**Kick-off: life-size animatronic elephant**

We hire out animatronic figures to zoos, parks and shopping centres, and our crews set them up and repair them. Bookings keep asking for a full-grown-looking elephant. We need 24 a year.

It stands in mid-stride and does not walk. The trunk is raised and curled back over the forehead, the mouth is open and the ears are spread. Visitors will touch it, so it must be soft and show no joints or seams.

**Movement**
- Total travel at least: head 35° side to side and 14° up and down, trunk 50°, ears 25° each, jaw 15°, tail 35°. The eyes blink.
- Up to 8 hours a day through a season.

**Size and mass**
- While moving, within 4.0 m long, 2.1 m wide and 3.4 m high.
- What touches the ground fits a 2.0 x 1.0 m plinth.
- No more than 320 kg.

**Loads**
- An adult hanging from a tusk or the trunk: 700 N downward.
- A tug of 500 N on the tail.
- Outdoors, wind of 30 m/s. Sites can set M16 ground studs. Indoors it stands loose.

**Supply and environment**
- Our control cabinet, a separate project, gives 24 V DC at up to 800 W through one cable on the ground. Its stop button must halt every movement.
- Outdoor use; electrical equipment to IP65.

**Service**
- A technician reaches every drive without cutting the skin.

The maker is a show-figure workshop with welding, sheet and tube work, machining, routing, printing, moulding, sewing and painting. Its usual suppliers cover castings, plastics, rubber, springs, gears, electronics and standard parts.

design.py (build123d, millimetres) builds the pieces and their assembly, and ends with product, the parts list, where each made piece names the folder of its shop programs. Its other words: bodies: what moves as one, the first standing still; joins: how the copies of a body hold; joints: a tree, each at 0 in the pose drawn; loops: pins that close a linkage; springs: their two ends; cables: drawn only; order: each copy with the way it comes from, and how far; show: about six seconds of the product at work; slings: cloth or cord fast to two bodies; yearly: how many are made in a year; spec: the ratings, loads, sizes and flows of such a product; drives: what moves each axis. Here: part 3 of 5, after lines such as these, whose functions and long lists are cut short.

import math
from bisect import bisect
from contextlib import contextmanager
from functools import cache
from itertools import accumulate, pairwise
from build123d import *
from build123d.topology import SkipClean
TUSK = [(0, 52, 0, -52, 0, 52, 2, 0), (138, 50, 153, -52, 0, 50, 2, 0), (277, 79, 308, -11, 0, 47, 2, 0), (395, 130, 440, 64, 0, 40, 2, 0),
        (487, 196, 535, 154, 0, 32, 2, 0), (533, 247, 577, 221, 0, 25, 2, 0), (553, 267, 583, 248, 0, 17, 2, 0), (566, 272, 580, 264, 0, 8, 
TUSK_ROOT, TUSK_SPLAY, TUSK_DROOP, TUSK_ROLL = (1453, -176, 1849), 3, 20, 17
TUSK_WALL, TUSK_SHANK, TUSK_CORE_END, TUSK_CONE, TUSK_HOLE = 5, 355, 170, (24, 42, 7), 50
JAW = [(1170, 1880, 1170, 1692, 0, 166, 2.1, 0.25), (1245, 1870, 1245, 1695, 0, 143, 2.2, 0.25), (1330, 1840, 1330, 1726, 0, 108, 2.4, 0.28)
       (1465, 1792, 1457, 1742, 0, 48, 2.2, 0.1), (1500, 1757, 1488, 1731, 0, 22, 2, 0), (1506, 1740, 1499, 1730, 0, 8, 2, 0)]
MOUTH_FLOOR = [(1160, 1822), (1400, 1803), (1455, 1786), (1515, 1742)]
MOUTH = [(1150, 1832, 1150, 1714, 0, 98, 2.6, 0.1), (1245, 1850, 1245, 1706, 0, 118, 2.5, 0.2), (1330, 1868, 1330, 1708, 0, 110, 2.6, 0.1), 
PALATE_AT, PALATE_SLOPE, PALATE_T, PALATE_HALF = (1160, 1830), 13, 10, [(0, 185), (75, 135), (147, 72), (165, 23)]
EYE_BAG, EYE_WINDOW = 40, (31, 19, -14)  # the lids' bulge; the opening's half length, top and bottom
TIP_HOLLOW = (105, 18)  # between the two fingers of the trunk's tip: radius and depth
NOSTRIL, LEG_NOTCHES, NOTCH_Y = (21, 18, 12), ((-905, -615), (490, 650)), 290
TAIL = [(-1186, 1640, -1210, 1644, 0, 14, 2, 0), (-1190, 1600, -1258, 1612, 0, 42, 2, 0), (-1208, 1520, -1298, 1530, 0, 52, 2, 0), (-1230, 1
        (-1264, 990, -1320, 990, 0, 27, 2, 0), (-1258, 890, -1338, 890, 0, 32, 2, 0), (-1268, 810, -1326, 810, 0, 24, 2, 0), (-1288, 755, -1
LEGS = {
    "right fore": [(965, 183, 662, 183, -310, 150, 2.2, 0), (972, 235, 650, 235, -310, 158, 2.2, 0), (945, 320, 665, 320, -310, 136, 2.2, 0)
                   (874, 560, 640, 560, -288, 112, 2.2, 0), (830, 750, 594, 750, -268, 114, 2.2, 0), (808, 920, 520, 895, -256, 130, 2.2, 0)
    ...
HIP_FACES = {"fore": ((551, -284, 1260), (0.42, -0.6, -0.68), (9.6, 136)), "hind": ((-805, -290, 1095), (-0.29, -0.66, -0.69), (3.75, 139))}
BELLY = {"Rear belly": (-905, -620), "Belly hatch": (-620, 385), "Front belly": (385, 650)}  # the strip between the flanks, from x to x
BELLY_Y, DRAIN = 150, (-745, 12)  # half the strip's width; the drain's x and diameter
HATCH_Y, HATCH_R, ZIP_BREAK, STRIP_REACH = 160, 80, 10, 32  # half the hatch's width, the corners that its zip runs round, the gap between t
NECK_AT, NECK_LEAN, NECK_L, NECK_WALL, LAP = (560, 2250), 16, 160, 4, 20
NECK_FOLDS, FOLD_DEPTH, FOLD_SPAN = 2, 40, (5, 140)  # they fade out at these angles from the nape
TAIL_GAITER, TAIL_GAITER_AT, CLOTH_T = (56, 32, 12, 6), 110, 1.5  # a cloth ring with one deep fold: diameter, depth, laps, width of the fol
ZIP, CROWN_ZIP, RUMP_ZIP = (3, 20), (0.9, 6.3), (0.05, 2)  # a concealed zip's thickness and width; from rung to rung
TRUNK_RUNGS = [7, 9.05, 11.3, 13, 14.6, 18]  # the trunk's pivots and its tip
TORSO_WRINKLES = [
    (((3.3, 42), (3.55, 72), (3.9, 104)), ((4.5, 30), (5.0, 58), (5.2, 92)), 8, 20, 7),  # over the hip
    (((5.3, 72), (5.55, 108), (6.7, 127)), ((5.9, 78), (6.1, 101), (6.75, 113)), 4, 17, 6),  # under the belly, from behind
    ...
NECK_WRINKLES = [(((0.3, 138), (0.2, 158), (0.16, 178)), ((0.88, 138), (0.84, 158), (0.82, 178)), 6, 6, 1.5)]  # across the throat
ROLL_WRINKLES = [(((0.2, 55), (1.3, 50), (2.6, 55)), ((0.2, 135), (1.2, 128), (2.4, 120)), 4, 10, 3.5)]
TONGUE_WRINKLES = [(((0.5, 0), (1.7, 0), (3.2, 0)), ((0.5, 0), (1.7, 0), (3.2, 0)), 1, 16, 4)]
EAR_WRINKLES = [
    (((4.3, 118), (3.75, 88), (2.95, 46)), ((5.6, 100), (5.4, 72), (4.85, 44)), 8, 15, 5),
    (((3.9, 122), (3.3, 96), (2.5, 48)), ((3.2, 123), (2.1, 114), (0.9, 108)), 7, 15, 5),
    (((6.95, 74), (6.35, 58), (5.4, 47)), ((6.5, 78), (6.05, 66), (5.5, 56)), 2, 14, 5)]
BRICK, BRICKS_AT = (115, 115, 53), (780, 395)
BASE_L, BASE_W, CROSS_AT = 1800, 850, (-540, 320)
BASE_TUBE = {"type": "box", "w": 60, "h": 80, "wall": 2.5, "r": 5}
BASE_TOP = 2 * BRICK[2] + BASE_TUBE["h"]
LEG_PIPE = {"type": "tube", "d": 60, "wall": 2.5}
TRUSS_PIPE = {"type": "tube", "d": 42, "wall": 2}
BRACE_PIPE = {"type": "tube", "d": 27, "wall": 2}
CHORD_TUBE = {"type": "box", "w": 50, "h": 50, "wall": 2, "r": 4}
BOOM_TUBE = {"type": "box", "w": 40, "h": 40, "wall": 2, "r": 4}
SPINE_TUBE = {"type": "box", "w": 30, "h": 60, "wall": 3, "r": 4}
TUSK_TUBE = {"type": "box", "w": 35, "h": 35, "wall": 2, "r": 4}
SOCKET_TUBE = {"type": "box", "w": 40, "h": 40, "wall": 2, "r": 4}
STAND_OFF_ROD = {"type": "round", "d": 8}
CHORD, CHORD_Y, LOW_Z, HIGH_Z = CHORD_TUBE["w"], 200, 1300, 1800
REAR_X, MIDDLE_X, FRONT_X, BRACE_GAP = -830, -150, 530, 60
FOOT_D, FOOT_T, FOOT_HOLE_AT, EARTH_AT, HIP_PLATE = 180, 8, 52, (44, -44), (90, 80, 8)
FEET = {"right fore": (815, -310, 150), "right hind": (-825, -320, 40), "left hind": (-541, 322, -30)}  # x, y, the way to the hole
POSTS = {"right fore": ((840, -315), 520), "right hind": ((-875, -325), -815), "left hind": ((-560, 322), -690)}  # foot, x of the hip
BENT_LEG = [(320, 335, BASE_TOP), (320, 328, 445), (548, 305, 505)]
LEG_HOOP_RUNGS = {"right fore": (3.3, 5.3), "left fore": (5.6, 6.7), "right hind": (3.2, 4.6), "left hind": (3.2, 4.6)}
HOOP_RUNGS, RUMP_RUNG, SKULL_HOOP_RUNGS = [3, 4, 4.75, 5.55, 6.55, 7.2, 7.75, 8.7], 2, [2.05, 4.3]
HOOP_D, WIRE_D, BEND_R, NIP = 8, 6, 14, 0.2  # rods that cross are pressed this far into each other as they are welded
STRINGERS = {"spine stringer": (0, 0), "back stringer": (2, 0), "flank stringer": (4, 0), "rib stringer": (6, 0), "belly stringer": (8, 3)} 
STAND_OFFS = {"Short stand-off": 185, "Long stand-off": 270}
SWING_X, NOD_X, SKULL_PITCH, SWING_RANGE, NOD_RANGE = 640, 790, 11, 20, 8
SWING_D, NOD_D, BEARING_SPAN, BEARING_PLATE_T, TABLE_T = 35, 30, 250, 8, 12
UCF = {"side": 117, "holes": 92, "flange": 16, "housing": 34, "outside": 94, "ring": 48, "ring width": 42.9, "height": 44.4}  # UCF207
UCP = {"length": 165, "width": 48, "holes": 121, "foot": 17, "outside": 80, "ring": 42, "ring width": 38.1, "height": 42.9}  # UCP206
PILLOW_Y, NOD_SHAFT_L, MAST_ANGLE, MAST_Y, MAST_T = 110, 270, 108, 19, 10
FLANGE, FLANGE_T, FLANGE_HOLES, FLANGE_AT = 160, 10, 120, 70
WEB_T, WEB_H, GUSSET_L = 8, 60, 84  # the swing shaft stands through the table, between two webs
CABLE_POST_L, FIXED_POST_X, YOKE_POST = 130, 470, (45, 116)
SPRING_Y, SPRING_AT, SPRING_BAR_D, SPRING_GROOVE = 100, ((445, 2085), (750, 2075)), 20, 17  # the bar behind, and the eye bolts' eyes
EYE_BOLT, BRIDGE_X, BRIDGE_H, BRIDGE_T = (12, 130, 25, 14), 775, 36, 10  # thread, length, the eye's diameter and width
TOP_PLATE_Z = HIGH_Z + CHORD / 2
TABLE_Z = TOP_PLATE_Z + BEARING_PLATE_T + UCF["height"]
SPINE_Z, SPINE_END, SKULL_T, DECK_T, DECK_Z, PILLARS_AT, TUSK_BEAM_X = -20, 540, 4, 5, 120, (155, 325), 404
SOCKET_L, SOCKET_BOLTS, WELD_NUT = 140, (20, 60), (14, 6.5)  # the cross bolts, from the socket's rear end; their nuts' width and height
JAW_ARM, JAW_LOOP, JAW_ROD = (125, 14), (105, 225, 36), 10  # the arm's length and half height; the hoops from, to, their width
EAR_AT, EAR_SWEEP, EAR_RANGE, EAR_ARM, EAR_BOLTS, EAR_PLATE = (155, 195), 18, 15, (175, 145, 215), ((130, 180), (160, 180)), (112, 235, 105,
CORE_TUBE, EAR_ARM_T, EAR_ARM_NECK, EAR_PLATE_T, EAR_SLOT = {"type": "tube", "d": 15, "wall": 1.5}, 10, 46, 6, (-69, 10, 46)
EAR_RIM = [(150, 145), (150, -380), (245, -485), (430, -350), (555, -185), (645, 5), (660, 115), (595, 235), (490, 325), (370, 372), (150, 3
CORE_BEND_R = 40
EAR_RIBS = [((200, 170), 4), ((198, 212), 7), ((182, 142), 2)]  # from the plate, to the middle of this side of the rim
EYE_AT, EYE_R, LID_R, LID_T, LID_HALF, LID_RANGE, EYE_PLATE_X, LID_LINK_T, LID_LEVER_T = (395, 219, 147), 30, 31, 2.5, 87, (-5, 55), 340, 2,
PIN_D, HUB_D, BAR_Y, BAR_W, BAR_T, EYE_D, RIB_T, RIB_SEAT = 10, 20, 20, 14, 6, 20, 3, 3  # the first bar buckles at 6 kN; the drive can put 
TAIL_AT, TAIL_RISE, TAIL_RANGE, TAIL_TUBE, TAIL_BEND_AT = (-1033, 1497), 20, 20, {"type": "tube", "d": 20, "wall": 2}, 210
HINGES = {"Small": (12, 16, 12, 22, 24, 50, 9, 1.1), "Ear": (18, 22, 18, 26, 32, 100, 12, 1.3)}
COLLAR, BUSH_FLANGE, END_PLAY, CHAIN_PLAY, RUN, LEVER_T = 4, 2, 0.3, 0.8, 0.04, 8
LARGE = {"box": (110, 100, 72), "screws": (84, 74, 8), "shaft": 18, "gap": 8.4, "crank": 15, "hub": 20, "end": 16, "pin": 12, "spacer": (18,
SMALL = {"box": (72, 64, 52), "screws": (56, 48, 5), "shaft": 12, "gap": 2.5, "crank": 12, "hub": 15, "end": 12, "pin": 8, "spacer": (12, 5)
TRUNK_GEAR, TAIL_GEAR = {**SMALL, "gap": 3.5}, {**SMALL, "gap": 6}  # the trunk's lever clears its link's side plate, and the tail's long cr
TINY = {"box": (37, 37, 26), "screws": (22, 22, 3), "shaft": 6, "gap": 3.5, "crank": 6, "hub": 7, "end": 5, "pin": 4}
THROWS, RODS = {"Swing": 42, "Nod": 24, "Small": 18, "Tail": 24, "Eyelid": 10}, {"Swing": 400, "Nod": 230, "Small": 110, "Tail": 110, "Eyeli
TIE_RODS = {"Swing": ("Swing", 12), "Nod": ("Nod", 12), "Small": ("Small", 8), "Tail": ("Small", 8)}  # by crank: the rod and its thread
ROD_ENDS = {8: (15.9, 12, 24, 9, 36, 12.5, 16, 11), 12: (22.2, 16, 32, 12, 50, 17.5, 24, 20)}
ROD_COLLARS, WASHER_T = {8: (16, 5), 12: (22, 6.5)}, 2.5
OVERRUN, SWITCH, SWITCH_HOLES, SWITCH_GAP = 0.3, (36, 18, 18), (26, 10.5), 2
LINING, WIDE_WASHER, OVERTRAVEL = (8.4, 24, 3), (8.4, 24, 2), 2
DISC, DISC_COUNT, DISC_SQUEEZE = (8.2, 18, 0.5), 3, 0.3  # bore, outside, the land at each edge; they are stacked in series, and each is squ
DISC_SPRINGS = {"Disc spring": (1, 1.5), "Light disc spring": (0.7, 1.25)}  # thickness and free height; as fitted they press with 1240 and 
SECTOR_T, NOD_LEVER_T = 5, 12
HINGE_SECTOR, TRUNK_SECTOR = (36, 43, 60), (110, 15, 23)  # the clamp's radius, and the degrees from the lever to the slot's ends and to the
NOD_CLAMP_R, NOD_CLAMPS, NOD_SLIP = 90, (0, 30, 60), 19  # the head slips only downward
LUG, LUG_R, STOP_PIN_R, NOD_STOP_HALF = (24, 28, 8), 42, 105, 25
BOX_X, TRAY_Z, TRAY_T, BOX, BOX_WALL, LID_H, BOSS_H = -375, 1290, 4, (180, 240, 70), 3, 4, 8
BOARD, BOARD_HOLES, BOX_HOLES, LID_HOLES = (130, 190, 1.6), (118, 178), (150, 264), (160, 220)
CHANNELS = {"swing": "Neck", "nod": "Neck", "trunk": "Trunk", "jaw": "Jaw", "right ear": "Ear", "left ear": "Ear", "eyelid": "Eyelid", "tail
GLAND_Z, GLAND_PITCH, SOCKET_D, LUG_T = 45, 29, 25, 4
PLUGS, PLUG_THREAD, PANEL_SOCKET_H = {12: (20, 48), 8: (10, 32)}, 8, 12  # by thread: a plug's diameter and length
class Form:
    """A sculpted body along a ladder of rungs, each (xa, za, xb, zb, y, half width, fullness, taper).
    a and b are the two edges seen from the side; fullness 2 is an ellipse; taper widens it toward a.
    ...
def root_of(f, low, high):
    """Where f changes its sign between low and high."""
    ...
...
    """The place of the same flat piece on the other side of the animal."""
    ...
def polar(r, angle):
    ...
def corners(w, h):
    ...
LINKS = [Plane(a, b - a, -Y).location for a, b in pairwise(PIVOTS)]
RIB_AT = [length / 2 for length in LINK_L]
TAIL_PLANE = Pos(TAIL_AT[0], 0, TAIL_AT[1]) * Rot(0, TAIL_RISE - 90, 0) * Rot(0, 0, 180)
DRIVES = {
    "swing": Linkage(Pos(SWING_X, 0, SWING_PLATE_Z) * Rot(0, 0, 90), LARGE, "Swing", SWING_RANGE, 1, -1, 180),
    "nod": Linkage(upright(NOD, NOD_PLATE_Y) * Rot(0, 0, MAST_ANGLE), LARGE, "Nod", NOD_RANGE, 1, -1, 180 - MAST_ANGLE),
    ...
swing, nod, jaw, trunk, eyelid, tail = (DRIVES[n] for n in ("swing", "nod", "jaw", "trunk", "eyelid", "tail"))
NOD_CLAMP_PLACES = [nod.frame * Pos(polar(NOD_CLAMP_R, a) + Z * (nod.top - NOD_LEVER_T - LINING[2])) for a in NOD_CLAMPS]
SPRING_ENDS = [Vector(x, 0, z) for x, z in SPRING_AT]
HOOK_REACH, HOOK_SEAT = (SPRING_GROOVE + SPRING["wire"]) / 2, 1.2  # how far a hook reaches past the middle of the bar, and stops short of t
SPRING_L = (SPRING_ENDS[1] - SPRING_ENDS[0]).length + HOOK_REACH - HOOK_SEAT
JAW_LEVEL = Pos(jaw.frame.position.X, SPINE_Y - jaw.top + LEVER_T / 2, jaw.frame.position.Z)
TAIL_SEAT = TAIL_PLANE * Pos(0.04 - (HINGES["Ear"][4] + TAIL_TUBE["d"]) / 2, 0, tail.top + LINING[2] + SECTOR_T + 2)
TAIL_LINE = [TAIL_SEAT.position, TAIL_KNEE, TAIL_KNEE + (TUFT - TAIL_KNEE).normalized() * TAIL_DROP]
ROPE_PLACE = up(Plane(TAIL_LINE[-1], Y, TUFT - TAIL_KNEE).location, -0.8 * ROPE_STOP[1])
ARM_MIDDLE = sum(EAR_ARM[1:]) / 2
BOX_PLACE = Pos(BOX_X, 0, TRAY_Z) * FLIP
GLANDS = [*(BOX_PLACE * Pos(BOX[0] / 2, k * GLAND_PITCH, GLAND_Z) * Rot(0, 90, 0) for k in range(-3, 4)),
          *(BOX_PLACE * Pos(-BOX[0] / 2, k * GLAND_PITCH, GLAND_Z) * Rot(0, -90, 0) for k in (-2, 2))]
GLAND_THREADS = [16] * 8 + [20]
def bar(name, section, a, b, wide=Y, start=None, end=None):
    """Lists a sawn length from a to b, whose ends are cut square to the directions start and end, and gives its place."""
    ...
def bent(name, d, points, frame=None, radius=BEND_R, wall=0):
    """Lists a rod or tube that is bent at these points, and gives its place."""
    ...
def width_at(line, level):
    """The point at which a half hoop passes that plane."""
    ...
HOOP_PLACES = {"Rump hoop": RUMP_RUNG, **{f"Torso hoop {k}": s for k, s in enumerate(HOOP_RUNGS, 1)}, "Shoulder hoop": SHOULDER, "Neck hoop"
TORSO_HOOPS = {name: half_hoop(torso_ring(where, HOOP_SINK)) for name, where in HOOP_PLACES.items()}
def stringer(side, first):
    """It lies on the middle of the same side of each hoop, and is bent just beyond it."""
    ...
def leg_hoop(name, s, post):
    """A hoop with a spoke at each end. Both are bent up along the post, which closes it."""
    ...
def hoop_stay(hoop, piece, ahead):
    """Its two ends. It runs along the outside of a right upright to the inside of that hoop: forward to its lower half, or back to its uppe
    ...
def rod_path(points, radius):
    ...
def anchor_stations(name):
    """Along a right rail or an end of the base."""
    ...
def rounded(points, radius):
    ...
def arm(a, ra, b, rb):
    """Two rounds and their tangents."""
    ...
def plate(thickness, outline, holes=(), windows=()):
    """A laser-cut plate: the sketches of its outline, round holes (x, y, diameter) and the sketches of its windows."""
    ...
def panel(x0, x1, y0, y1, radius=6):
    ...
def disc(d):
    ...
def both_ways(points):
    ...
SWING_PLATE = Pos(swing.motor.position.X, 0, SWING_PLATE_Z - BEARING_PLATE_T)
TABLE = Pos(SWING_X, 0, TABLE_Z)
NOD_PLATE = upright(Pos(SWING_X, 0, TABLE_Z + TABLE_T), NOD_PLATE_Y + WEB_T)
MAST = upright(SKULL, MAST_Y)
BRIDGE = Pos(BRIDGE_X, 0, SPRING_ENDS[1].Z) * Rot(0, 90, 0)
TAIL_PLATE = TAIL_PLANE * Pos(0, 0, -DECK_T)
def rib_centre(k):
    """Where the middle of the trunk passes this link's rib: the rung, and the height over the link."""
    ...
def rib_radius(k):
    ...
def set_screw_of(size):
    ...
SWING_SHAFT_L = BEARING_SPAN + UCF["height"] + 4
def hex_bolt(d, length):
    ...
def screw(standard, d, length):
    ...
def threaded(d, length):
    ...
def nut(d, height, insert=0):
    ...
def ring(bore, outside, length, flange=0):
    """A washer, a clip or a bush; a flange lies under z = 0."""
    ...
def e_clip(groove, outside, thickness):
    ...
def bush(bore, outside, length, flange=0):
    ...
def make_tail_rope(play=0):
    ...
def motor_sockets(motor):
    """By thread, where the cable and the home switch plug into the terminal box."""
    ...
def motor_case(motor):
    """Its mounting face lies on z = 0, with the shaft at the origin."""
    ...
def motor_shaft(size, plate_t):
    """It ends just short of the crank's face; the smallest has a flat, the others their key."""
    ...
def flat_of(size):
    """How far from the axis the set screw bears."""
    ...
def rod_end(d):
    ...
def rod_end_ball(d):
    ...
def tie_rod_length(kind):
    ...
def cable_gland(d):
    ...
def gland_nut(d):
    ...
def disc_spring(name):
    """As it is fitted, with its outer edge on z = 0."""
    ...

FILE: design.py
def make_disc_spring():
    return disc_spring("Disc spring")


def make_light_disc_spring():
    return disc_spring("Light disc spring")


def make_bolt_m12x40():
    return hex_bolt(12, 40)


def make_swing_gearmotor():
    return motor_case("Swing")


def make_neck_gearmotor():
    return motor_case("Neck")


def make_bolt_m8x20_with_thread_lock():
    return hex_bolt(8, 20)


def make_set_screw_m6x6_with_thread_lock():
    return threaded(6, 6)


def make_swing_tie_rod():
    return threaded(12, tie_rod_length("Swing"))


def make_rod_end_m12():
    return rod_end(12)


def make_rod_end_ball_m12():
    return rod_end_ball(12)


def make_spacer_12():
    return ring(12.2, *LARGE["spacer"])


def make_bolt_m12x35_with_thread_lock():
    return hex_bolt(12, 35)


def make_bolt_m12x50():
    return hex_bolt(12, 50)


def make_nod_tie_rod():
    return threaded(12, tie_rod_length("Nod"))


def make_screw_m4x8_with_nylon_patch():
    return screw("ISO4762", 4, 8)


def make_gland_nut_m16():
    return gland_nut(16)


def make_gland_m20():
    return cable_gland(20)


def make_gland_nut_m20():
    return gland_nut(20)


def make_screw_m4x16():
    return screw("ISO4762", 4, 16)


def make_screw_m5x8():
    return screw("ISO4762", 5, 8)


def make_jaw_gearmotor():
    return motor_case("Jaw")


def make_ear_gearmotor():
    return motor_case("Ear")


def make_eyelid_gearmotor():
    return motor_case("Eyelid")


def make_screw_m3x8_with_thread_lock():
    return screw("ISO4762", 3, 8)


def make_set_screw_m3x4_with_thread_lock():
    return threaded(3, 4)


def make_trunk_gearmotor():
    return motor_case("Trunk")


def make_bolt_m8x16_with_thread_lock():
    return hex_bolt(8, 16)


def make_thin_nut_m8():
    return nut(8, 4)


def make_thin_nut_m12():
    return nut(12, 6)


def make_lock_nut_m12():
    return nut(12, 10.8, 3.6)


def make_washer_m12():
    return ring(13, 24, WASHER_T)


def make_pan_screw_m3x8():
    return screw("ISO7045", 3, 8)


def make_clip_8():
    return e_clip(8, 16, 1)


def make_clip_9():
    return e_clip(9, 18.5, 1.1)


def make_clip_12():
    return e_clip(12, 23, 1.3)


def make_bush_10():
    return bush(PIN_D, PIN_D + 4, 8, 18)


def make_bush_12():
    return bush(*HINGES["Small"][:4])


def make_bush_18():
    return bush(*HINGES["Ear"][:4])


def make_eye_bush():
    return bush(PIN_D, PIN_D + 2, BAR_T)


def make_swing_motor_shaft():
    return motor_shaft(LARGE, BEARING_PLATE_T)


def make_nod_motor_shaft():
    return motor_shaft(LARGE, WEB_T)


def make_ear_motor_shaft():
    return motor_shaft(SMALL, DECK_T)


def make_eyelid_motor_shaft():
    return motor_shaft(TINY, SKULL_T)


def make_jaw_motor_shaft():
    return motor_shaft(SMALL, SKULL_T)


def make_trunk_motor_shaft():
    return motor_shaft(TRUNK_GEAR, SKULL_T)


def make_tail_motor_shaft():
    return motor_shaft(TAIL_GEAR, DECK_T)


# ---------------------------------------------------------------- skin
# When all of it is glued, elastic cloth is laid over the whole figure, across every seam and joint, and silicone is brushed through it to 0.6: this hide is a coat, not a piece
# The trunk's laps, the ears' roots and the jaw's plug are glued to the sponge behind them, which gives as the joint moves: an ear's root takes about 10 N m at the end of its range
# Each shape is its outside and the hollows in it, for the right side of the animal.
def shell(outside, hollows):
    with SkipClean(), BuildPart() as part:
        add(outside)
        if hollows:
            add(hollows, mode=Mode.SUBTRACT)
    return part.part


@cache
def skin(shape, *sizes):
    return shell(*shape(*sizes))


def other_hand(piece):
    with SkipClean(), BuildPart() as part:
        mirror(piece, about=Plane.XZ)
    return part.part


def belly_block(x0, x1, y1=BELLY_Y):
    return block(x0, x1, -BELLY_Y, y1, 700, LOW_Z)


def hatch_block(inset=0):
    (x0, x1), half = BELLY["Belly hatch"], HATCH_Y - inset
    return Solid.extrude(panel(x0 + inset, x1 - inset, -half, half, HATCH_R - inset).face().moved(Pos(0, 0, 700)), (0, 0, LOW_Z - 700))


def belly_outside(sink=0, wider=0):
    return lofted([[torso.spot(s, a, -sink) for a in fan(140 - wider, 220 + wider, 8)] for s in torso.stations(2.5, 11, 70)], closed=False)


@cache
def flank_shape():
    notches = [block(x0, x1, -NOTCH_Y, 10, 700, LOW_Z) for x0, x1 in LEG_NOTCHES]
    tail_hole = Solid.make_cylinder(TAIL_GAITER[0] / 2 + 0.05, 100, Plane(up(TAIL_SEAT, TAIL_GAITER_AT - 30)))
    belly = belly_block(BELLY["Rear belly"][0], BELLY["Front belly"][1], 10).fuse(*notches, hatch_block())
    return wrinkled(torso_outside(), torso, TORSO_WRINKLES), [torso_room(), belly, tail_hole, seam_zip(torso, 180, RUMP_ZIP, 3)]


@cache
def belly_shape(name):
    planes = [hip_face(end) for end in HIP_FACES]
    planes += [Plane(across(p.origin), z_dir=across(p.z_dir)) for p in planes]
    drain = [Solid.make_cylinder(DRAIN[1] / 2, 200, Plane((DRAIN[0], 0, 800)))] * (name == "Rear belly")
    (x0, x1), reach = BELLY[name], {"Rear belly": (0, STRIP_REACH), "Front belly": (-STRIP_REACH, 0)}.get(name)
    outline = belly_block(x0 + reach[0], x1 + reach[1]).cut(hatch_block()) if reach else hatch_block(ZIP[0])
    return belly_outside().intersect(outline).solid().cut(*map(beyond, planes)), [torso_room(), *drain]


@cache
def neck_shape():
    count = 8 * NECK_FOLDS
    step = (1 - ZIP[0] / NECK_L) / count
    outside = lofted([[neck.spot(k * step, a) for a in NECK_ANGLES] for k in range(count + 1)], closed=False).cut(LEFT)
    rings = [[neck.at(k * step, a) - neck.normal(k * step, a) * NECK_WALL for a in NECK_ANGLES] for k in range(count + 1)]
    first, last = ([neck.spot(k * step, a, -NECK_WALL) for a in NECK_ANGLES] for k in (-1, count + 1))
    inside = lofted([first, *rings, last], closed=False)
    return wrinkled(outside, neck, NECK_WRINKLES), [inside]


@cache
def neck_zip_shape():
    """In the seam between the neck and the head."""
    rings = lambda lift, *ends: [[neck.spot(s, a, lift) for a in NECK_ANGLES] for s in ends]
    return ruled(rings(-0.5, 1 - ZIP[0] / NECK_L, 1)).cut(LEFT), [ruled(rings(-ZIP[1], 0.97, 1.01))]


def tail_gaiter_pad(grow=0, margin=0):
    """The room in the fold, whose bottom lies toward z = 0."""
    (d, depth, lap, bottom), inner = TAIL_GAITER, TAIL_TUBE["d"] / 2 + 0.05 + CLOTH_T
    outer = d / 2 - CLOTH_T
    middle, half = (inner + outer) / 2, bottom / 2 + 0.8 * grow
    with BuildPart() as part:
        with BuildSketch(Plane.XZ):
            Polygon((middle - half, CLOTH_T - grow), (middle + half, CLOTH_T - grow), (outer + grow, depth - lap), (outer + grow, depth + margin),
                    (inner - grow, depth + margin), (inner - grow, depth - lap), align=None)
        revolve(axis=Axis.Z)
    return part.part


def make_tail_gaiter():
    return shell(tail_gaiter_pad(CLOTH_T), [tail_gaiter_pad(margin=10)])


def seam_zip(form, angle, rungs, proud=-0.5):
    """A concealed zip lies with its tapes folded back, in the seam between two halves."""
    edges = [[form.at(s, angle) + form.normal(s, angle) * lift for s in fan(*rungs, 16)] for lift in (proud, -ZIP[1])]
    with BuildPart() as part:
        with BuildSketch(Plane.XZ):
            with BuildLine():
                outer, inner = (Spline(*((p.X, p.Z) for p in edge)) for edge in edges)
                Line(outer @ 0, inner @ 0)
                Line(outer @ 1, inner @ 1)
            make_face()
        extrude(amount=ZIP[0] / 2, both=True)
    return part.part


def make_crown_zip():
    return seam_zip(head, 0, CROWN_ZIP)


def make_rump_zip():
    return seam_zip(torso, 180, RUMP_ZIP)


def make_belly_zip():
    """It begins and ends in the middle of the hatch's rear edge."""
    x = BELLY["Belly hatch"][0]
    rim = hatch_block().cut(hatch_block(ZIP[0]), block(x - 1, x + ZIP[0] + 1, -ZIP_BREAK / 2, ZIP_BREAK / 2, 700, LOW_Z))
    return shell(belly_outside(0.5).intersect(rim).solid(), [belly_outside(ZIP[1], 3)])


def make_right_neck_zip():
    return skin(neck_zip_shape)


def make_left_neck_zip():
    return other_hand(skin(neck_zip_shape))


def leg_frame(name):
    return leg(name).seam().location * Rot(90, 0, 0)


@cache
def leg_shape(name, half):
    """In the frame of its seam; the outer half lies toward -y."""
    hollows = [leg(name).room()]
    if name == "left fore":
        foot, top = (across(Vector(p)) for p in BENT_LEG[:2])
        hollows.append(Solid.make_cylinder(LEG_PIPE["d"] / 2 + 0.3, (top - foot).length, Plane(foot, z_dir=top - foot)))
    back = leg_frame(name).inverse()
    return leg(name).outside(half).moved(back), [hollow.moved(back) for hollow in hollows]


def tusk_cone(wall, ahead=0):
    """The tusk's root, which is seated in the sheath."""
    (length, small, edge), large = TUSK_CONE, TUSK[0][5] - 0.4
    slope, inward = (large - small) / length, wall * math.hypot(length, large - small) / length
    cone = Solid.make_cone(small + slope * wall - inward, large + slope * ahead - inward, length - wall + ahead, Plane.YZ.offset(wall - length))
    return cone.fillet(edge - wall, cone.edges().filter_by(GeomType.CIRCLE).sort_by(Axis.X)[:1])


def tusk_way():
    """The flat end of the sheath, the seat of the cone and the hole behind it, which the mould's slide forms."""
    along, length = way(HEAD_FRAME, X), TUSK_SHANK - SOCKET_L
    drift = length * math.tan(math.radians(TUSK_SPLAY))
    hole = Pos(TUSK_ROOT) * HEAD_FRAME * Pos(-length - 3, drift / 2, 0) * Rot(-TUSK_ROLL, 0, 0) * Plane.YZ.location * rounded(corners(TUSK_TUBE["w"] + drift + 1, TUSK_TUBE["h"] + 4), 4)
    return Solid.extrude(hole.face(), along * (length + 10)).fuse(tusk_cone(-0.1).moved(TUSK_PLACE), Solid.extrude(disc(148).moved(TUSK_PLACE * Plane.YZ.location), along * 600))


@cache
def head_shape():
    """In a frame whose x points down the tusk."""
    eye, (length, top, bottom) = SKULL * Pos(EYE_AT[0], -EYE_AT[1], EYE_AT[2]), EYE_WINDOW
    almond = Face(Wire([Edge.make_three_point_arc((-length, 0, 0), (0, 0, z), (length, 0, 0)) for z in (top, bottom)]))
    ball = lambda r: Solid.make_sphere(r, Plane(eye * Rot(0, 0, 100)))
    with SkipClean():
        outside = head_outside().fuse(ball(EYE_BAG)).cut(Solid.extrude(almond, (0, -80, 0)).moved(eye))
    r = LID_R + LID_T + 1
    socket = Solid.revolve(Face(Wire([Edge.make_three_point_arc((0, -r, 0), (r * 0.6, -r * 0.8, 0), (r, 0, 0)), *Wire.make_polygon([(r, 0, 0), (r, 70, 0), (0, 70, 0), (0, -r, 0)], close=False).edges()])), 360, Axis.Y)
    levers = block(EYE_PLATE_X - 8 - EYE_AT[0], -25, -18, 70, -28, 28)
    ear_slot = block(*(EAR_AT[0] + x for x in EAR_SLOT[:2]), -360, -150, ARM_MIDDLE - EAR_SLOT[2], ARM_MIDDLE + EAR_SLOT[2]).moved(SKULL)
    half = SOCKET_TUBE["w"] / 2 + 0.3
    collar = [point(TUSK_PLACE, x, y, z + SOCKET_RISE) for x in (-TUSK_SHANK - 1, SOCKET_L - TUSK_SHANK + 1) for y, z in corners(2 * half, 2 * half)]
    outline = Wire.make_convex_hull([Edge.make_line((a.X, a.Z), (b.X, b.Z)) for a, b in pairwise(collar)])
    tusk_pocket = along_y([(v.X, v.Y) for v in (e.position_at(0) for e in outline.order_edges())], min(p.Y for p in collar), -60)
    hollows = [head_room(), spigot(0), whole(Form(MOUTH), 70), socket.moved(eye), levers.moved(eye), ear_slot, seam_zip(head, 0, CROWN_ZIP, 3), tusk_pocket, tusk_way()]
    return outside.moved(HEAD_FRAME.inverse()), [hollow.moved(HEAD_FRAME.inverse()) for hollow in hollows]


@cache
def trunk_shape(k):
    first, last = TRUNK_RUNGS[k] - 0.3, TRUNK_RUNGS[k + 1] + 0.08 if k < 4 else 16.5
    section = lambda s: Wire.make_circle(trunk_radius(s), Plane(head.centre(s), Y, (head.at(s, 0) - head.centre(s)).cross(Y)))
    seat = Plane(LINKS[k] * Pos(RIB_AT[k] - RIB_T / 2 - 0.05, rib_centre(k)[1], 0) * Rot(0, 90, 0))
    with SkipClean():
        outside = trunk_outside(k).fuse(spigot(k).cut(LEFT))
    if k == 4:
        (y, r, depth), (hollow_r, hollow) = NOSTRIL, TIP_HOLLOW
        tip, out = head.centre(head.last), (head.at(head.last, 180) - head.at(head.last, 0)).cross(Y).normalized()
        outside = outside.cut(Solid.make_cylinder(hollow_r, 100, Plane(tip + Y * 10 + out * (hollow_r - hollow), out, -Y)), Solid.make_sphere(r, Plane(tip - Y * y + out * (r - depth - hollow), out, Y)))
    room = Solid.make_loft([section(s) for s in fan(first, last, 4)])
    return outside, [room, Solid.make_cylinder(rib_radius(k) + 0.1, RIB_T + 0.1, seat), *([spigot(k + 1)] if k < 4 else [])]


@cache
def ear_shape(half):
    """Of the left ear, in its own frame."""
    body = ear_outside()
    with SkipClean():
        if half == "front":
            body = wrinkled(body, ear, EAR_WRINKLES).fuse(wrinkled(whole(ear_roll, 50), ear_roll, ROLL_WRINKLES))
        body, cheek = body.fuse(ear_root()), head_body().mirror(Plane.XZ).moved(EAR_PLACE.inverse())
    rim, d = [Vector(p) for p in EAR_RIM], CORE_TUBE["d"]
    gap = d / 2 + 0.3
    with BuildSketch(Plane.XZ) as grooves:
        for edge in rod_path(rim, CORE_BEND_R).edges():
            add(arm(edge @ 0, gap, edge @ 1, gap) if edge.geom_type == GeomType.LINE else Pos(edge.arc_center) * arc_band(edge, gap))
        for start, edge in EAR_RIBS:
            add(arm(start, gap, (rim[edge] + rim[edge + 1]) / 2, gap))
    x0, x1, z0, z1 = (v + play for v, play in zip(EAR_PLATE, (-0.3, 0.3, -0.3, 0.3)))
    hollows = [Solid.extrude(grooves.sketch.face().moved(Pos(0, -d / 2, 0)), (0, d, 0)), block(x0, x1, -EAR_PLATE_T / 2, EAR_PLATE_T / 2, z0, z1)]
    if half == "back":
        hollows.append(block(20, EAR_ARM[0] + 2, -1, EAR_PLATE_T / 2 + EAR_ARM_T + 0.5, EAR_ARM[1] - 2, EAR_ARM[2] + 2))
    else:
        hollows += [Solid.make_cylinder(8.5, 10, Plane((x, 1, z), z_dir=-Y)) for x, z in EAR_BOLTS]
    with SkipClean():
        return (body.cut(LEFT), [*hollows, cheek]) if half == "front" else (body.cut(beyond(Plane.XZ)).cut(cheek), hollows)


def arc_band(edge, gap):
    with BuildSketch() as sketch:
        SlotArc(Edge.make_three_point_arc(*(edge @ t - edge.arc_center for t in (0, 0.5, 1))), 2 * gap)
    return sketch.sketch


def over_mouth_floor():
    return along_y([*MOUTH_FLOOR, (MOUTH_FLOOR[-1][0], 1900), (MOUTH_FLOOR[0][0], 1900)], -220, 220)


def jaw_pocket():
    """The hoops and the lever go in from behind."""
    (first, last, wide), grow, half = JAW_LOOP, JAW_ROD / 2 + 0.2, LEVER_T / 2 + 0.05
    outline = both_ways([(-100, wide + grow), (first, wide + grow), (last + grow, 0.6 * wide + grow)])
    hoops = Solid.extrude(Face(Wire.make_polygon([(x, y, -JAW_ROD / 2) for x, y in outline])), (0, 0, JAW_ROD))
    return hoops.fuse(block(-100, JAW_ARM[0] + JAW_ARM[1] + 0.5, -half, half, -JAW_ARM[1] - 0.1, JAW_ARM[1] + 0.1)).moved(JAW_LEVEL)


def chin():
    """The head round the mouth, into which the jaw is plugged."""
    right = head_body().cut(whole(Form(MOUTH), 70))
    return [right, right.mirror(Plane.XZ)]


@cache
def jaw_shape():
    return whole(Form(JAW), 40).cut(over_mouth_floor()), [*chin(), jaw_pocket()]


@cache
def tongue_shape():
    return wrinkled(whole(tongue, 40).intersect(over_mouth_floor()).solid(), tongue, TONGUE_WRINKLES), []


@cache
def tail_shape():
    line = [*TAIL_LINE[:-1], TAIL_LINE[-1] + (TAIL_LINE[-1] - TAIL_LINE[-2]).normalized()]
    core = Solid.sweep(Face(Wire.make_circle(TAIL_TUBE["d"] / 2 + 0.05, Plane(line[0], z_dir=line[1] - line[0]))), rod_path(line, CORE_BEND_R))
    return whole(Form(TAIL), 45).cut(LEFT), [core, make_tail_rope(0.05).solid().moved(ROPE_PLACE)]


def tusk_solid(wall=0):
    """The powder gathers in the tip, where the wall is a tenth thicker."""
    form = Form(TUSK)
    last = form.last - 1.75 * wall / form.steps[-1]
    rings = [[inner_spot(form, s, a, wall * (1.1 if s >= 6 else 1)) for a in fan(-100, 260, 12)[:-1]] for s in sorted({*form.stations(0, 5, 60), 5.5, 6, (6 + last) / 2, last})]
    body = lofted([[p - X * 2 * TUSK_CONE[0] for p in rings[0]], *rings])
    return body.cut(beyond(Plane.YZ.offset(10).reverse()).cut(tusk_cone(wall, 12)))


def tusk_room(play=0):
    return tusk_solid(TUSK_WALL + play).fuse(Solid.make_cylinder(TUSK_HOLE / 2 - play, 2 * TUSK_WALL, Plane.YZ.offset(-TUSK_CONE[0])))


def make_tusk():
    return shell(tusk_solid(), [tusk_room()])


def make_tusk_filling():
    """It is poured in at the root, and rises from the tip until it fills the whole tusk. A jig holds the core, whose end is taped shut."""
    with BuildPart() as part:
        add(tusk_room(0.1))
        with BuildSketch(Plane.YZ.offset(TUSK_CORE_END)):
            RectangleRounded(TUSK_TUBE["w"], TUSK_TUBE["h"], TUSK_TUBE["r"])
        extrude(amount=-TUSK_SHANK, mode=Mode.SUBTRACT)
    return part.part


def make_rear_belly_skin():
    return skin(belly_shape, "Rear belly")


def make_belly_hatch_skin():
    return skin(belly_shape, "Belly hatch")


def make_front_belly_skin():
    return skin(belly_shape, "Front belly")


def make_right_neck_skin():
    return skin(neck_shape)


def make_left_neck_skin():
    return other_hand(skin(neck_shape))


def make_jaw_skin():
    return skin(jaw_shape)


def make_palate():
    """It keeps hands from the drives behind the mouth, and is squeezed a little between the head's halves."""
    return plate(PALATE_T, [rounded(both_ways(PALATE_HALF), 6)])


def make_tongue():
    return skin(tongue_shape)


def make_right_flank_skin():
    return skin(flank_shape)


def make_left_flank_skin():
    return other_hand(skin(flank_shape))


def make_right_fore_inner_skin():
    return skin(leg_shape, "right fore", "inner")


def make_right_fore_outer_skin():
    return skin(leg_shape, "right fore", "outer")


def make_left_fore_inner_skin():
    return other_hand(skin(leg_shape, "left fore", "inner"))


def make_left_fore_outer_skin():
    return other_hand(skin(leg_shape, "left fore", "outer"))


def make_right_hind_inner_skin():
    return skin(leg_shape, "right hind", "inner")


def make_right_hind_outer_skin():
    return skin(leg_shape, "right hind", "outer")


def make_left_hind_inner_skin():
    return other_hand(skin(leg_shape, "left hind", "inner"))


def make_left_hind_outer_skin():
    return other_hand(skin(leg_shape, "left hind", "outer"))


def make_right_head_skin():
    return skin(head_shape)


def make_left_head_skin():
    return other_hand(skin(head_shape))


def make_right_trunk_skin_1():
    return skin(trunk_shape, 0)


def make_left_trunk_skin_1():
    return other_hand(skin(trunk_shape, 0))


def make_right_trunk_skin_2():
    return skin(trunk_shape, 1)


def make_left_trunk_skin_2():
    return other_hand(skin(trunk_shape, 1))


def make_right_trunk_skin_3():
    return skin(trunk_shape, 2)


def make_left_trunk_skin_3():
    return other_hand(skin(trunk_shape, 2))


def make_right_trunk_skin_4():
    return skin(trunk_shape, 3)


def make_left_trunk_skin_4():
    return other_hand(skin(trunk_shape, 3))


def make_right_trunk_skin_5():
    return skin(trunk_shape, 4)


def make_left_trunk_skin_5():
    return other_hand(skin(trunk_shape, 4))


def make_right_tail_skin():
    return skin(tail_shape)


def make_left_tail_skin():
    return other_hand(skin(tail_shape))


def make_right_ear_front_skin():
    return other_hand(skin(ear_shape, "front"))


def make_right_ear_back_skin():
    return other_hand(skin(ear_shape, "back"))


def make_left_ear_front_skin():
    return skin(ear_shape, "front")


def make_left_ear_back_skin():
    return skin(ear_shape, "back")


# ---------------------------------------------------------------- the copies, in the order in which they go together
PLACES, BODIES, JOINS, STEPS, JOINTS, LOOPS, AXES, PLUGGED = {}, {"frame": []}, [], [[]], [], [], [], {}
LOCKED, PATCHED = " with thread lock", " with nylon patch"  # screws through ABS or PC have a patch, as liquid thread lock cracks them
PLUG_WAYS = {("tail", 12): [Z * -40, X * 60, Z * -600], ("tail", 8): [X * 40, Y * -400], ("right ear", 8): [X * -40, Y * -400], ("trunk", 12): [X * -40, Y * 400]}  # for those that lie deep in the frame
working_on = ["frame"]


def put(piece, place, come=Z, travel=150, body=None, joint=False, in_place=None, along=None, **joins):
    """One copy. It comes from that way, as the piece sees it, or along another copy; joint puts it in with the copy before. Joins name what it is welded, glued or pressed to."""
    PLACES.setdefault(piece, []).append(place)
    copy = f"{piece}-{len(PLACES[piece])}"
    BODIES.setdefault(body or working_on[-1], []).append(copy)
    JOINS.extend([copy, other, kind] for kind, others in joins.items() for other in ([others] if isinstance(others, str) else others))
    if joint:
        STEPS[-1][-1]["put"].append(copy)
    elif in_place or along:
        STEPS[-1].append({"put": [copy], **({"along": along} if along else {"in_place": in_place})})
    else:
        STEPS[-1].append({"put": [copy], **moves([way(place, v) for v in come] if isinstance(come, list) else way(place, come), travel)})
    return copy


def moves(come, travel):
    """One way with its length, or a list of straight moves from the place outward."""
    return {"path": [digits(v) for v in come]} if isinstance(come, list) else {"from": digits(come.normalized(), 5), "travel": travel}


def digits(v, count=3):
    return [round(c, count) + 0.0 for c in v]


def world(place, v):
    """A direction of the product, as a piece at that place sees it."""
    return seen(place, place.position + Vector(v))


@contextmanager
def onto(body):
    working_on.append(body)
    yield
    working_on.pop()


@contextmanager
def bench(name, come, travel=0, body=None):
    """What is put within is built aside, and then goes in as one."""
    STEPS.append([])
    with onto(body or name):
        yield
    steps = STEPS.pop()
    STEPS[-1] += [{"group": name, "steps": steps}, {"put": [f"@{name}"], **moves(come, travel)}]


def put_bar(name, section, a, b, come=Z, travel=300, wide=Y, start=None, end=None, **joins):
    place = bar(name, section, a, b, wide, start, end)
    return put(name, place, world(place, come), travel, **joins)


def hinge(name, on, moves, frame, span=None, **more):
    JOINTS.append({"name": name, "type": "hinge", "on": on, "moves": moves, "at": digits(frame.position), "axis": digits(way(frame, Z), 6), **({"range": list(span)} if span else {}), **more})


def put_motor(name, motor, plate_t, come=-Z):
    """The gearmotor, its crank, its home switch and their plugs."""
    drive, size = DRIVES[name], DRIVES[name].size
    case = put(f"{motor} gearmotor", up(drive.motor, -plate_t), come, 60)
    shaft = put(f"{name.split()[-1].capitalize()} motor shaft", up(drive.crank, -plate_t), body=f"{name} crank", joint=True)
    for place in drive.motor_screws():
        put({8: "Bolt M8x20", 5: "Screw M5x12", 3: "Screw M3x8"}[size["screws"][2]] + LOCKED, place, travel=30)
    (d, length), seat = set_screw_of(size), up(drive.crank, size["gap"])
    put(f"{drive.kind} crank", seat, travel=30, body=f"{name} crank")
    put(f"Set screw M{d}x{length}{LOCKED}", seat * Pos(-flat_of(size) - length, 0, size["crank"] / 2) * Rot(0, -90, 0), travel=15, body=f"{name} crank")
    put("Home switch", drive.switch, travel=30)
    for place in drive.switch_screws():
        put("Screw M3x22" + PATCHED, up(place, SWITCH[2]), travel=30)
    for piece, (d, socket) in zip(("Motor plug", "Switch plug"), motor_sockets(motor).items()):
        PLUGGED[name, d] = up(drive.motor, -plate_t) * up(socket, 3)
        put(piece, PLUGGED[name, d], [Z * 12, *(world(PLUGGED[name, d], v) for v in PLUG_WAYS.get((name, d), []))])
    hinge(f"{name} crank", working_on[-1], f"{name} crank", drive.crank)
    return [case, shaft]


def put_rod(name, rocks, come=None, under=False):
    """The rod from the crank to the lever, with a ball end and a bolt at each; under: it passes under the lever."""
    drive, size, d = DRIVES[name], DRIVES[name].size, DRIVES[name].size["pin"]
    _, width, _, _, reach, _, _, filled = ROD_ENDS[d]
    middle = up(drive.rod, drive.top + size["spacer"][1] + width / 2)
    ends = {f"{name} crank": middle, rocks: middle * Pos(RODS[drive.kind], 0, 0) * Rot(0, 0, 180) * Rot(180 * under, 0, 0)}
    with bench(f"{name} rod", come or way(middle, Z), 80):
        put(f"{TIE_RODS[drive.kind][0]} tie rod", middle * Pos(reach - filled, 0, 0) * Rot(0, -90, 0))
        for body, end in ends.items():
            put(f"Thin nut M{d}", end * Pos(reach, 0, 0) * Rot(0, 90, 0), -Z, 40)
            put(f"Rod end M{d}", end, -X, 40)
            put(f"Rod end ball M{d}", end, body=body, joint=True)
    for body, end in ends.items():
        put(f"Spacer {d}", up(end, -width / 2 - size["spacer"][1]), -X, 40, body)
        put(f"Bolt M{d}x{25 if d == 8 else 35}{LOCKED}", up(end, width / 2), [Z * 40, world(end, X * -30), world(end, Y * 400)] if body == "tail" else Z, 40, body)
    hinge(f"{name} rod", f"{name} crank", f"{name} rod", middle)
    LOOPS.append({"between": [f"{name} rod", rocks], "at": digits(ends[rocks].position), "axis": digits(way(middle, Z), 6)})


def barrel_of(name, kind, piece, z):
    """The barrel of a hinge and its lever or sector, welded."""
    frame = DRIVES[name].frame
    barrel = put(f"{kind} barrel", up(frame, COLLAR + BUSH_FLANGE))
    return barrel, put(piece, up(frame, DRIVES[name].top + z), -Z, 30, weld=barrel)


def put_clamp(place, slotted_t, length, spring="Disc spring", come=X, travel=40):
    """From the face of the piece that its bolt is screwed into. The first lining slides in under the slotted plate."""
    put("Friction lining", place, come, travel)
    top, high = up(place, LINING[2] + slotted_t), DISC_SPRINGS[spring][1] - DISC_SQUEEZE
    put("Friction lining", top, travel=20)
    put("Wide washer M8", up(top, LINING[2]), travel=20)
    seat = up(top, LINING[2] + WIDE_WASHER[2])
    for k in range(DISC_COUNT):
        put(spring, up(seat, (k + 1) * high) * FLIP if k % 2 else up(seat, k * high), -Z if k % 2 else Z, 20)
    put(f"Bolt M8x{length}{LOCKED}", up(seat, DISC_COUNT * high), travel=length + 5)


def slip_lever(name, piece, spring="Disc spring"):
    """An ear's or the tail's lever, loose on its barrel under the sector."""
    face = up(DRIVES[name].frame, DRIVES[name].top)
    put(piece, up(face, -LEVER_T), -Z, 30)
    put_clamp(face * Pos(HINGE_SECTOR[0], 0, 0), SECTOR_T, 25, spring)


def put_lugs(name, span, under):
    """The edges of the sector meet them just past the ends of the range."""
    for s in SIDES.values():
        edge = DRIVES[name].frame * Rot(0, 0, s * (HINGE_SECTOR[2] + span + OVERTRAVEL))
        put("Stop lug", edge * Pos(LUG_R - LUG[2] / 2, s * LUG[0] / 2, 0) * Plane.YZ.location, Y, 30, weld=under)


def bushes_of(name, kind, barrel):
    d, length, frame = HINGES[kind][0], HINGES[kind][5], up(DRIVES[name].frame, COLLAR + BUSH_FLANGE)
    for place in (frame, up(frame, length) * FLIP):
        put(f"Bush {d}", place, -Z, 30, press=barrel)


def clip_of(name, kind):
    length, groove = HINGES[kind][5:7]
    put(f"Clip {groove}", up(DRIVES[name].frame, COLLAR + 2 * BUSH_FLANGE + length + END_PLAY + 0.025), -X, 30)

def axis(name, on, moves, frame, span, by, rated, peak, speed):
    """The torques are those at mid-range, where the crank has least leverage; the speed is the mean of a stroke."""
    hinge(name, on, moves, frame, span)
    AXES.append({"joint": name, "by": by, "rated": rated, "peak": peak, "speed": speed})


# The base, on its packing. Left loose it tips in a wind of 19 m/s, so out of doors the site sets an M16 stud under each sleeve, with a nut below the base and one above
# The nuts clamp the sleeve and don't bend the base, which stays on its bricks with room for the supply's plug. At 30 m/s each windward stud holds 1.2 kN
bricks = [[put("Brick", Pos(x, y, 0))] for x, y in corners(2 * BRICKS_AT[0], 2 * BRICKS_AT[1])]
for pile, (x, y) in zip(bricks, corners(2 * BRICKS_AT[0], 2 * BRICKS_AT[1])):
    pile.append(put("Brick", Pos(x, y, BRICK[2]), rests=pile[0]))
base_z, ring_ = BASE_TOP - BASE_TUBE["h"] / 2, corners(BASE_L - BASE_TUBE["w"], BASE_W - BASE_TUBE["w"])
base = []
for k, (name, *ends) in enumerate((("Left base rail", 0, 1), ("Base end", 1, 2), ("Base rail", 2, 3), ("Base end", 0, 3))):
    a, b = (Vector(*ring_[n], base_z) for n in ends)
    along, inward = (b - a).normalized(), (2 * base_z * Z - a - b).normalized()
    base.append(put_bar(name, BASE_TUBE, a, b, Z, 150, inward, along - inward, along + inward,
                        weld=base[-1:] + base[:1] * (k == 3), rests=[] if k % 2 else [bricks[k][1], bricks[k + 1][1]]))
    for z in anchor_stations(name) if k else ():
        put("Anchor sleeve", Pos(a + along * z - Z * BASE_TUBE["h"] / 2), travel=100, weld=base[-1])
inside = BASE_W / 2 - BASE_TUBE["w"]
cross = [put_bar("Base cross member", BASE_TUBE, (x, -inside, base_z), (x, inside, base_z), Z, 150, X, weld=base[::2]) for x in CROSS_AT]

# Legs
hip_z, posts, hips = LOW_Z - CHORD / 2 - HIP_PLATE[2], {}, {}
for name, under in {"right fore": base[2:], "right hind": base[1:3], "left hind": [base[0], cross[0]]}.items():
    (x, y, turn), (foot, hip_x) = FEET[name], POSTS[name]
    sole = put("Foot plate", Pos(x, y, BASE_TOP) * Rot(0, 0, turn), weld=under)
    hips[name] = Vector(hip_x, math.copysign(CHORD_Y, y), hip_z)
    posts[name] = put_bar(f"{name.capitalize()} post", LEG_PIPE, (*foot, BASE_TOP + FOOT_T), hips[name], Z, 100, Y, Z, Z, weld=sole)
hips["left fore"] = Vector(POSTS["right fore"][1], CHORD_Y, hip_z)
knees = [*map(Vector, BENT_LEG), hips["left fore"]]
runs = [(b - a).normalized() for a, b in pairwise(knees)]
cuts = [Z, *(a + b for a, b in pairwise(runs)), Z]
posts["left fore"] = cross[1]
for k, name in enumerate(("Toe support", "Pastern pipe", "Left fore post")):
    posts["left fore"] = put_bar(name, LEG_PIPE, knees[k], knees[k + 1], runs[k], 100, Y, cuts[k], cuts[k + 1], weld=posts["left fore"])
hip_plates, leg_hoops = {}, {name: [] for name in LEGS}
for name, post in posts.items():
    frame = PLACES[f"{name.capitalize()} post"][0]
    for level, s in zip(("low", "high"), LEG_HOOP_RUNGS[name]):
        piece = f"{name.capitalize()} {level} hoop"
        leg_hoops[name].append(put(piece, bent(piece, HOOP_D, leg_hoop(name, s, frame), radius=12), way(frame, Z), 1100, weld=post))
    hip_plates[name] = put("Hip plate", Pos(hips[name]), weld=post)

# The truss
half, span = CHORD / 2, CHORD_Y - CHORD / 2
chord = lambda s, z, **joins: put_bar("Chord", CHORD_TUBE, (REAR_X - half, s * CHORD_Y, z), (FRONT_X + half, s * CHORD_Y, z), **joins)
beam = lambda x, z, between: put_bar(*(("Cross pipe", TRUSS_PIPE) if x == MIDDLE_X else ("Cross beam", CHORD_TUBE)), (x, -span, z), (x, span, z), Z if z in (LOW_Z, HIGH_Z) else X * x, 150, X, weld=between)
low = [chord(s, LOW_Z, weld=[p for name, p in hip_plates.items() if side.lower() in name]) for side, s in SIDES.items()]
for x in (REAR_X, MIDDLE_X, FRONT_X):
    beam(x, LOW_Z, low)
tray = put("Box tray", Pos(BOX_X, 0, TRAY_Z), weld=low)
uprights = {x: [put_bar(*(("Upright pipe", TRUSS_PIPE) if x == MIDDLE_X else ("Upright", CHORD_TUBE)), (x, s * CHORD_Y, LOW_Z + half), (x, s * CHORD_Y, HIGH_Z - half), weld=under)
                for s, under in zip(SIDES.values(), low)] for x in (REAR_X, MIDDLE_X, FRONT_X)}
high = [chord(s, HIGH_Z, weld=[pair[k] for pair in uprights.values()]) for k, s in enumerate(SIDES.values())]
for k, s in enumerate(SIDES.values()):
    for x, t in ((REAR_X, -1), (FRONT_X, 1)):
        put_bar("Brace", BRACE_PIPE, (MIDDLE_X + t * BRACE_GAP, s * CHORD_Y, LOW_Z + half), (x - t * BRACE_GAP, s * CHORD_Y, HIGH_Z - half), Y * s, 100, Y * t, Z, Z, weld=[low[k], high[k]])
top_beams = [beam(x, HIGH_Z, high) for x in (REAR_X, MIDDLE_X, FRONT_X)]
neck_beam = beam(FRONT_X, HIGH_Z - BEARING_SPAN, uprights[FRONT_X])
BEARING_SEATS = [Pos(SWING_X, 0, TOP_PLATE_Z + BEARING_PLATE_T - drop) for drop in (BEARING_SPAN, 0)]
for seat, under in zip(BEARING_SEATS, (neck_beam, top_beams[2])):
    put("Bearing plate", up(seat, -BEARING_PLATE_T), X, 200, weld=under)
put("Swing motor plate", SWING_PLATE, weld=high)
for s, under in zip(SIDES.values(), high):
    foot = Vector(FIXED_POST_X, s * CHORD_Y, TOP_PLATE_Z)
    put_bar("Cable post", STAND_OFF_ROD, foot, foot + Z * CABLE_POST_L, Z, 50, weld=under)
boom_end = TAIL_PLATE.position
boom = put_bar("Tail boom", BOOM_TUBE, (REAR_X - half, 0, boom_end.Z), boom_end, -X, 100, end=way(TAIL_PLANE, Z), weld=beam(REAR_X, boom_end.Z, uprights[REAR_X]))
tail_plate = put("Tail plate", TAIL_PLATE, weld=boom)
put("Ear post", TAIL_PLATE, weld=tail_plate)
put_lugs("tail", TAIL_RANGE, tail_plate)

# The cage; the frame is painted when this is welded, and only then fitted out
BACKWARD = Rot(0, 0, 180)
hoops, beside = [], HOOP_D - NIP
for name, line in TORSO_HOOPS.items():
    leans = isinstance(HOOP_PLACES[name], Location)
    centre, pair, ties = HOOP_PLACES[name] if leans else Pos(line[0].X, 0, LOW_Z), [], []
    bent(name, HOOP_D, line, centre)
    on_hoop = lambda z, ahead: width_at(line, Pos(0, 0, z)) + X * (ahead / way(centre, X).X) - Y * 2
    for s, under, over, rear_post, post in zip(SIDES.values(), low, high, uprights[REAR_X], uprights[FRONT_X]):
        hand = across if s > 0 else Vector
        if name in ("Torso hoop 1", "Neck hoop"):
            piece, ahead, on = ("Long stand-off", 1, post) if leans else ("Short stand-off", -1, rear_post)
            ties = [put_bar(piece, STAND_OFF_ROD, *map(hand, hoop_stay(name, piece, ahead)), X * ahead, 300, Y, weld=on)]
        elif line[0].X > REAR_X:
            ends = [("Short stand-off", on_hoop(TOP_PLATE_Z + HOOP_D / 2, beside), over), ("Long stand-off", on_hoop(LOW_Z - half - HOOP_D / 2, beside), under)]
            if leans:
                ends[1] = ("Long stand-off", on_hoop(root_of(lambda z: on_hoop(z, -beside).X - FRONT_X - half - HOOP_D / 2, LOW_Z, HIGH_Z), -beside), post)
            ties = [put_bar(piece, STAND_OFF_ROD, hand(end), hand(end + Y * STAND_OFFS[piece]), Y * s, 300, X, weld=on) for piece, end, on in ends]
        pair.append(put(name, centre * BACKWARD if s > 0 else centre, -Y, 500, weld=ties + pair))
    hoops.append(pair)
stringers = {"Right": [], "Left": []}
for name, (side, first) in STRINGERS.items():
    line = stringer(side, first)
    out = line[4] - torso.centre(HOOP_RUNGS[first + 3])
    for k, hand in enumerate(SIDES):
        piece, turn = f"{hand} {name}", across if k else Vector
        come = [Z * -100, X * 1600] if first else turn(Vector(0, out.Y, out.Z))
        stringers[hand].append(put(piece, bent(piece, WIRE_D, [turn(p) for p in line]), come, 100, weld=[pair[k] for pair in hoops[first:]]))

# The tail's drive
with bench("tail", way(TAIL_PLANE, Z), 130):  # on a hinge of the ears' size: a pull of 500 N puts 210 MPa into its post
    barrel, _ = barrel_of("tail", "Ear", "Hinge sector", LINING[2])
    tail_core = put("Tail core", bent("Tail core", TAIL_TUBE["d"], TAIL_LINE, TAIL_SEAT, CORE_BEND_R, TAIL_TUBE["wall"]), -X, 30, weld=barrel)
    tail_rope = put("Tail rope", ROPE_PLACE, travel=40, weld=tail_core)
    slip_lever("tail", "Tail lever", "Light disc spring")
    bushes_of("tail", "Ear", barrel)
clip_of("tail", "Ear")
axis("tail", "frame", "tail", TAIL_PLANE, (-TAIL_RANGE, TAIL_RANGE), put_motor("tail", "Tail", DECK_T, [Z * -25, *(world(tail.motor, v) for v in (Z * -180, X * -600))]), 5, 15, 25)
put_rod("tail", "tail")

# The neck
axis("head swing", "frame", "yoke", TABLE, (-SWING_RANGE, SWING_RANGE), put_motor("swing", "Swing", BEARING_PLATE_T, [Z * -200, X * 70, Z * -800]), 80, 160, 13)
with bench("yoke", [Z * 2, X * 600]):
    table = put("Yoke table", TABLE)
    shaft = put("Swing shaft", up(TABLE, -SWING_SHAFT_L), -Z, 80, weld=table)
    put("Yoke gusset", upright(up(TABLE, TABLE_T), WEB_T / 2), Y, weld=[table, shaft])
    put("Spring bar", Pos(SPRING_ENDS[0]) * Pos(0, -SPRING_Y - 23, 0) * Rot(-90, 0, 0), travel=200, weld=put("Nod motor plate", NOD_PLATE, Y, weld=[table, shaft]))
    for s in SIDES.values():
        foot = point(TABLE, YOKE_POST[0], s * YOKE_POST[1], TABLE_T)
        put_bar("Cable post", STAND_OFF_ROD, foot, foot + Z * CABLE_POST_L, Z, 50, weld=table)
    nod_motor = put_motor("nod", "Neck", WEB_T)
    for seat in reversed(BEARING_SEATS):
        put("Flange bearing", seat, -Z, SWING_SHAFT_L + 20, "frame")
        put("Flange bearing ring", up(seat, UCF["height"] - UCF["ring width"]), joint=True)
for seat in BEARING_SEATS:
    for x, y in corners(UCF["holes"], UCF["holes"]):
        put("Lock nut M12", seat * Pos(x, y, UCF["flange"]), Y * y, 100)
        put("Bolt M12x40", seat * Pos(x, y, -BEARING_PLATE_T) * FLIP, [Z * 50, X * 400])
    put("Set screw M6x6" + LOCKED, seat * Pos(SWING_D / 2 - 0.01 + 6, 0, UCF["height"] - 5) * Rot(0, 90, 0), travel=60, body="yoke")
put_rod("swing", "yoke", Y, under=True)
with bench("cradle", Z, 150, "head"):
    shaft = put("Nod shaft", up(upright(NOD, 0), -NOD_SHAFT_L / 2))
    masts = [put("Mast", place, come, 150, weld=shaft) for place, come in ((MAST, -Z), (mirrored(MAST, MAST_T), Z))]
    put("Spring bridge", BRIDGE, travel=50, weld=masts)
    FLANGE_PLACE = SKULL * Pos(FLANGE_AT, 0, 0) * Rot(0, 90, 0)
    put("Head flange", FLANGE_PLACE, weld=masts)
    put("Nod lever", up(nod.frame, nod.top - NOD_LEVER_T))
    for place, angle in zip(NOD_CLAMP_PLACES, NOD_CLAMPS):
        put_clamp(place, NOD_LEVER_T, 35, come=polar(1, angle), travel=110)
    for s in SIDES.values():
        seat = upright(NOD, s * PILLOW_Y)
        collar = up(seat * Rot(0, 90 + 90 * s, 0) * Rot(0, 0, 90), -16)
        put("Pillow block", seat, Z * -s, 80, "yoke")
        put("Pillow block ring", collar, joint=True)
        put("Set screw M6x6" + LOCKED, collar * Pos(NOD_D / 2 - 0.01 + 6, 0, UCP["ring width"] - 5) * Rot(0, 90, 0), travel=40)
for x, y in corners(UCP["holes"], 2 * PILLOW_Y):
    foot = Pos(NOD_X + x, y, TABLE_Z + TABLE_T + UCP["foot"])
    put("Washer M12", foot, travel=50, body="yoke")
    put("Bolt M12x50", up(foot, WASHER_T), travel=60, body="yoke")
    put("Lock nut M12", Pos(NOD_X + x, y, TABLE_Z) * FLIP, travel=25, body="yoke")
axis("head nod", "yoke", "head", upright(NOD, 0), (-NOD_RANGE, NOD_RANGE), nod_motor, 100, 300, 5)
put_rod("nod", "head", [Y * -110, X * 500])
SPRINGS = []
for side, s in SIDES.items():
    eye = SPRING_ENDS[1] + Y * s * SPRING_Y
    along, nut_seat = (SPRING_ENDS[1] - SPRING_ENDS[0]).normalized(), BRIDGE * Pos(0, s * SPRING_Y, BRIDGE_T)
    place = Plane(eye - along * (SPRING_L + HOOK_SEAT), Z, along).location
    with bench(f"{side.lower()} eye bolt", -X, 120, "head"):
        put("Eye bolt", Pos(eye) * Rot(0, 90, 0) * Rot(0, 0, 90))
        put("Thin nut M12", up(nut_seat, -BRIDGE_T) * FLIP, -Z, 120)
    SPRINGS.append({"copy": put("Balance spring", place, world(place, Y * s), 60, "yoke"), "from": ["yoke", digits(place.position)], "to": ["head", digits(point(place, 0, 0, SPRING_L))]})
    put("Washer M12", nut_seat, travel=110, body="head")
    put("Lock nut M12", up(nut_seat, WASHER_T), travel=110, body="head")

# The drive box
UNDER_BOX = [Z * 100, X * 138, Z * 450]  # through the hatch, between two hoops
put("Drive box", BOX_PLACE, UNDER_BOX)
for p in corners(*BOX_HOLES):
    put("Screw M4x8" + PATCHED, BOX_PLACE * Pos(*p, LUG_T), travel=100)
for place, d in zip(GLANDS, GLAND_THREADS):
    put("Panel socket" if d == 16 else f"Gland M{d}", place, travel=30)
    put(f"Gland nut M{d}", up(place, -BOX_WALL) * FLIP, travel=10)
BOARD_PLACE = up(BOX_PLACE, BOX_WALL + BOSS_H)
put("Drive board", BOARD_PLACE, UNDER_BOX)
for p in corners(*BOARD_HOLES):
    put("Pan screw M3x8", BOARD_PLACE * Pos(*p, BOARD[2]), travel=100)
put("Drive box lid", up(BOX_PLACE, BOX[2]), travel=100)
for p in corners(*LID_HOLES):
    put("Screw M4x16", BOX_PLACE * Pos(*p, BOX[2] + LID_H), travel=50)
for place in GLANDS[:len(CHANNELS)]:
    put("Box plug", up(place, PANEL_SOCKET_H), travel=12)
SOCKET_PLACE = PLACES["Foot plate"][1] * Pos(FOOT_HOLE_AT, 0, 0) * FLIP
put("Supply socket", SOCKET_PLACE, travel=40)
EARTH_PLACE = PLACES["Foot plate"][1] * Pos(*EARTH_AT, FOOT_T) * Rot(0, 0, 140)
put("Earth lug", EARTH_PLACE, travel=20)
put("Screw M5x8", up(EARTH_PLACE, 1), travel=20)

# The skull
in_skull = lambda x, y, z: point(SKULL, x, y, z)
AHEAD, ALOFT = way(SKULL, X), way(SKULL, Z)
spine_top = SPINE_Z + SPINE_TUBE["h"] / 2
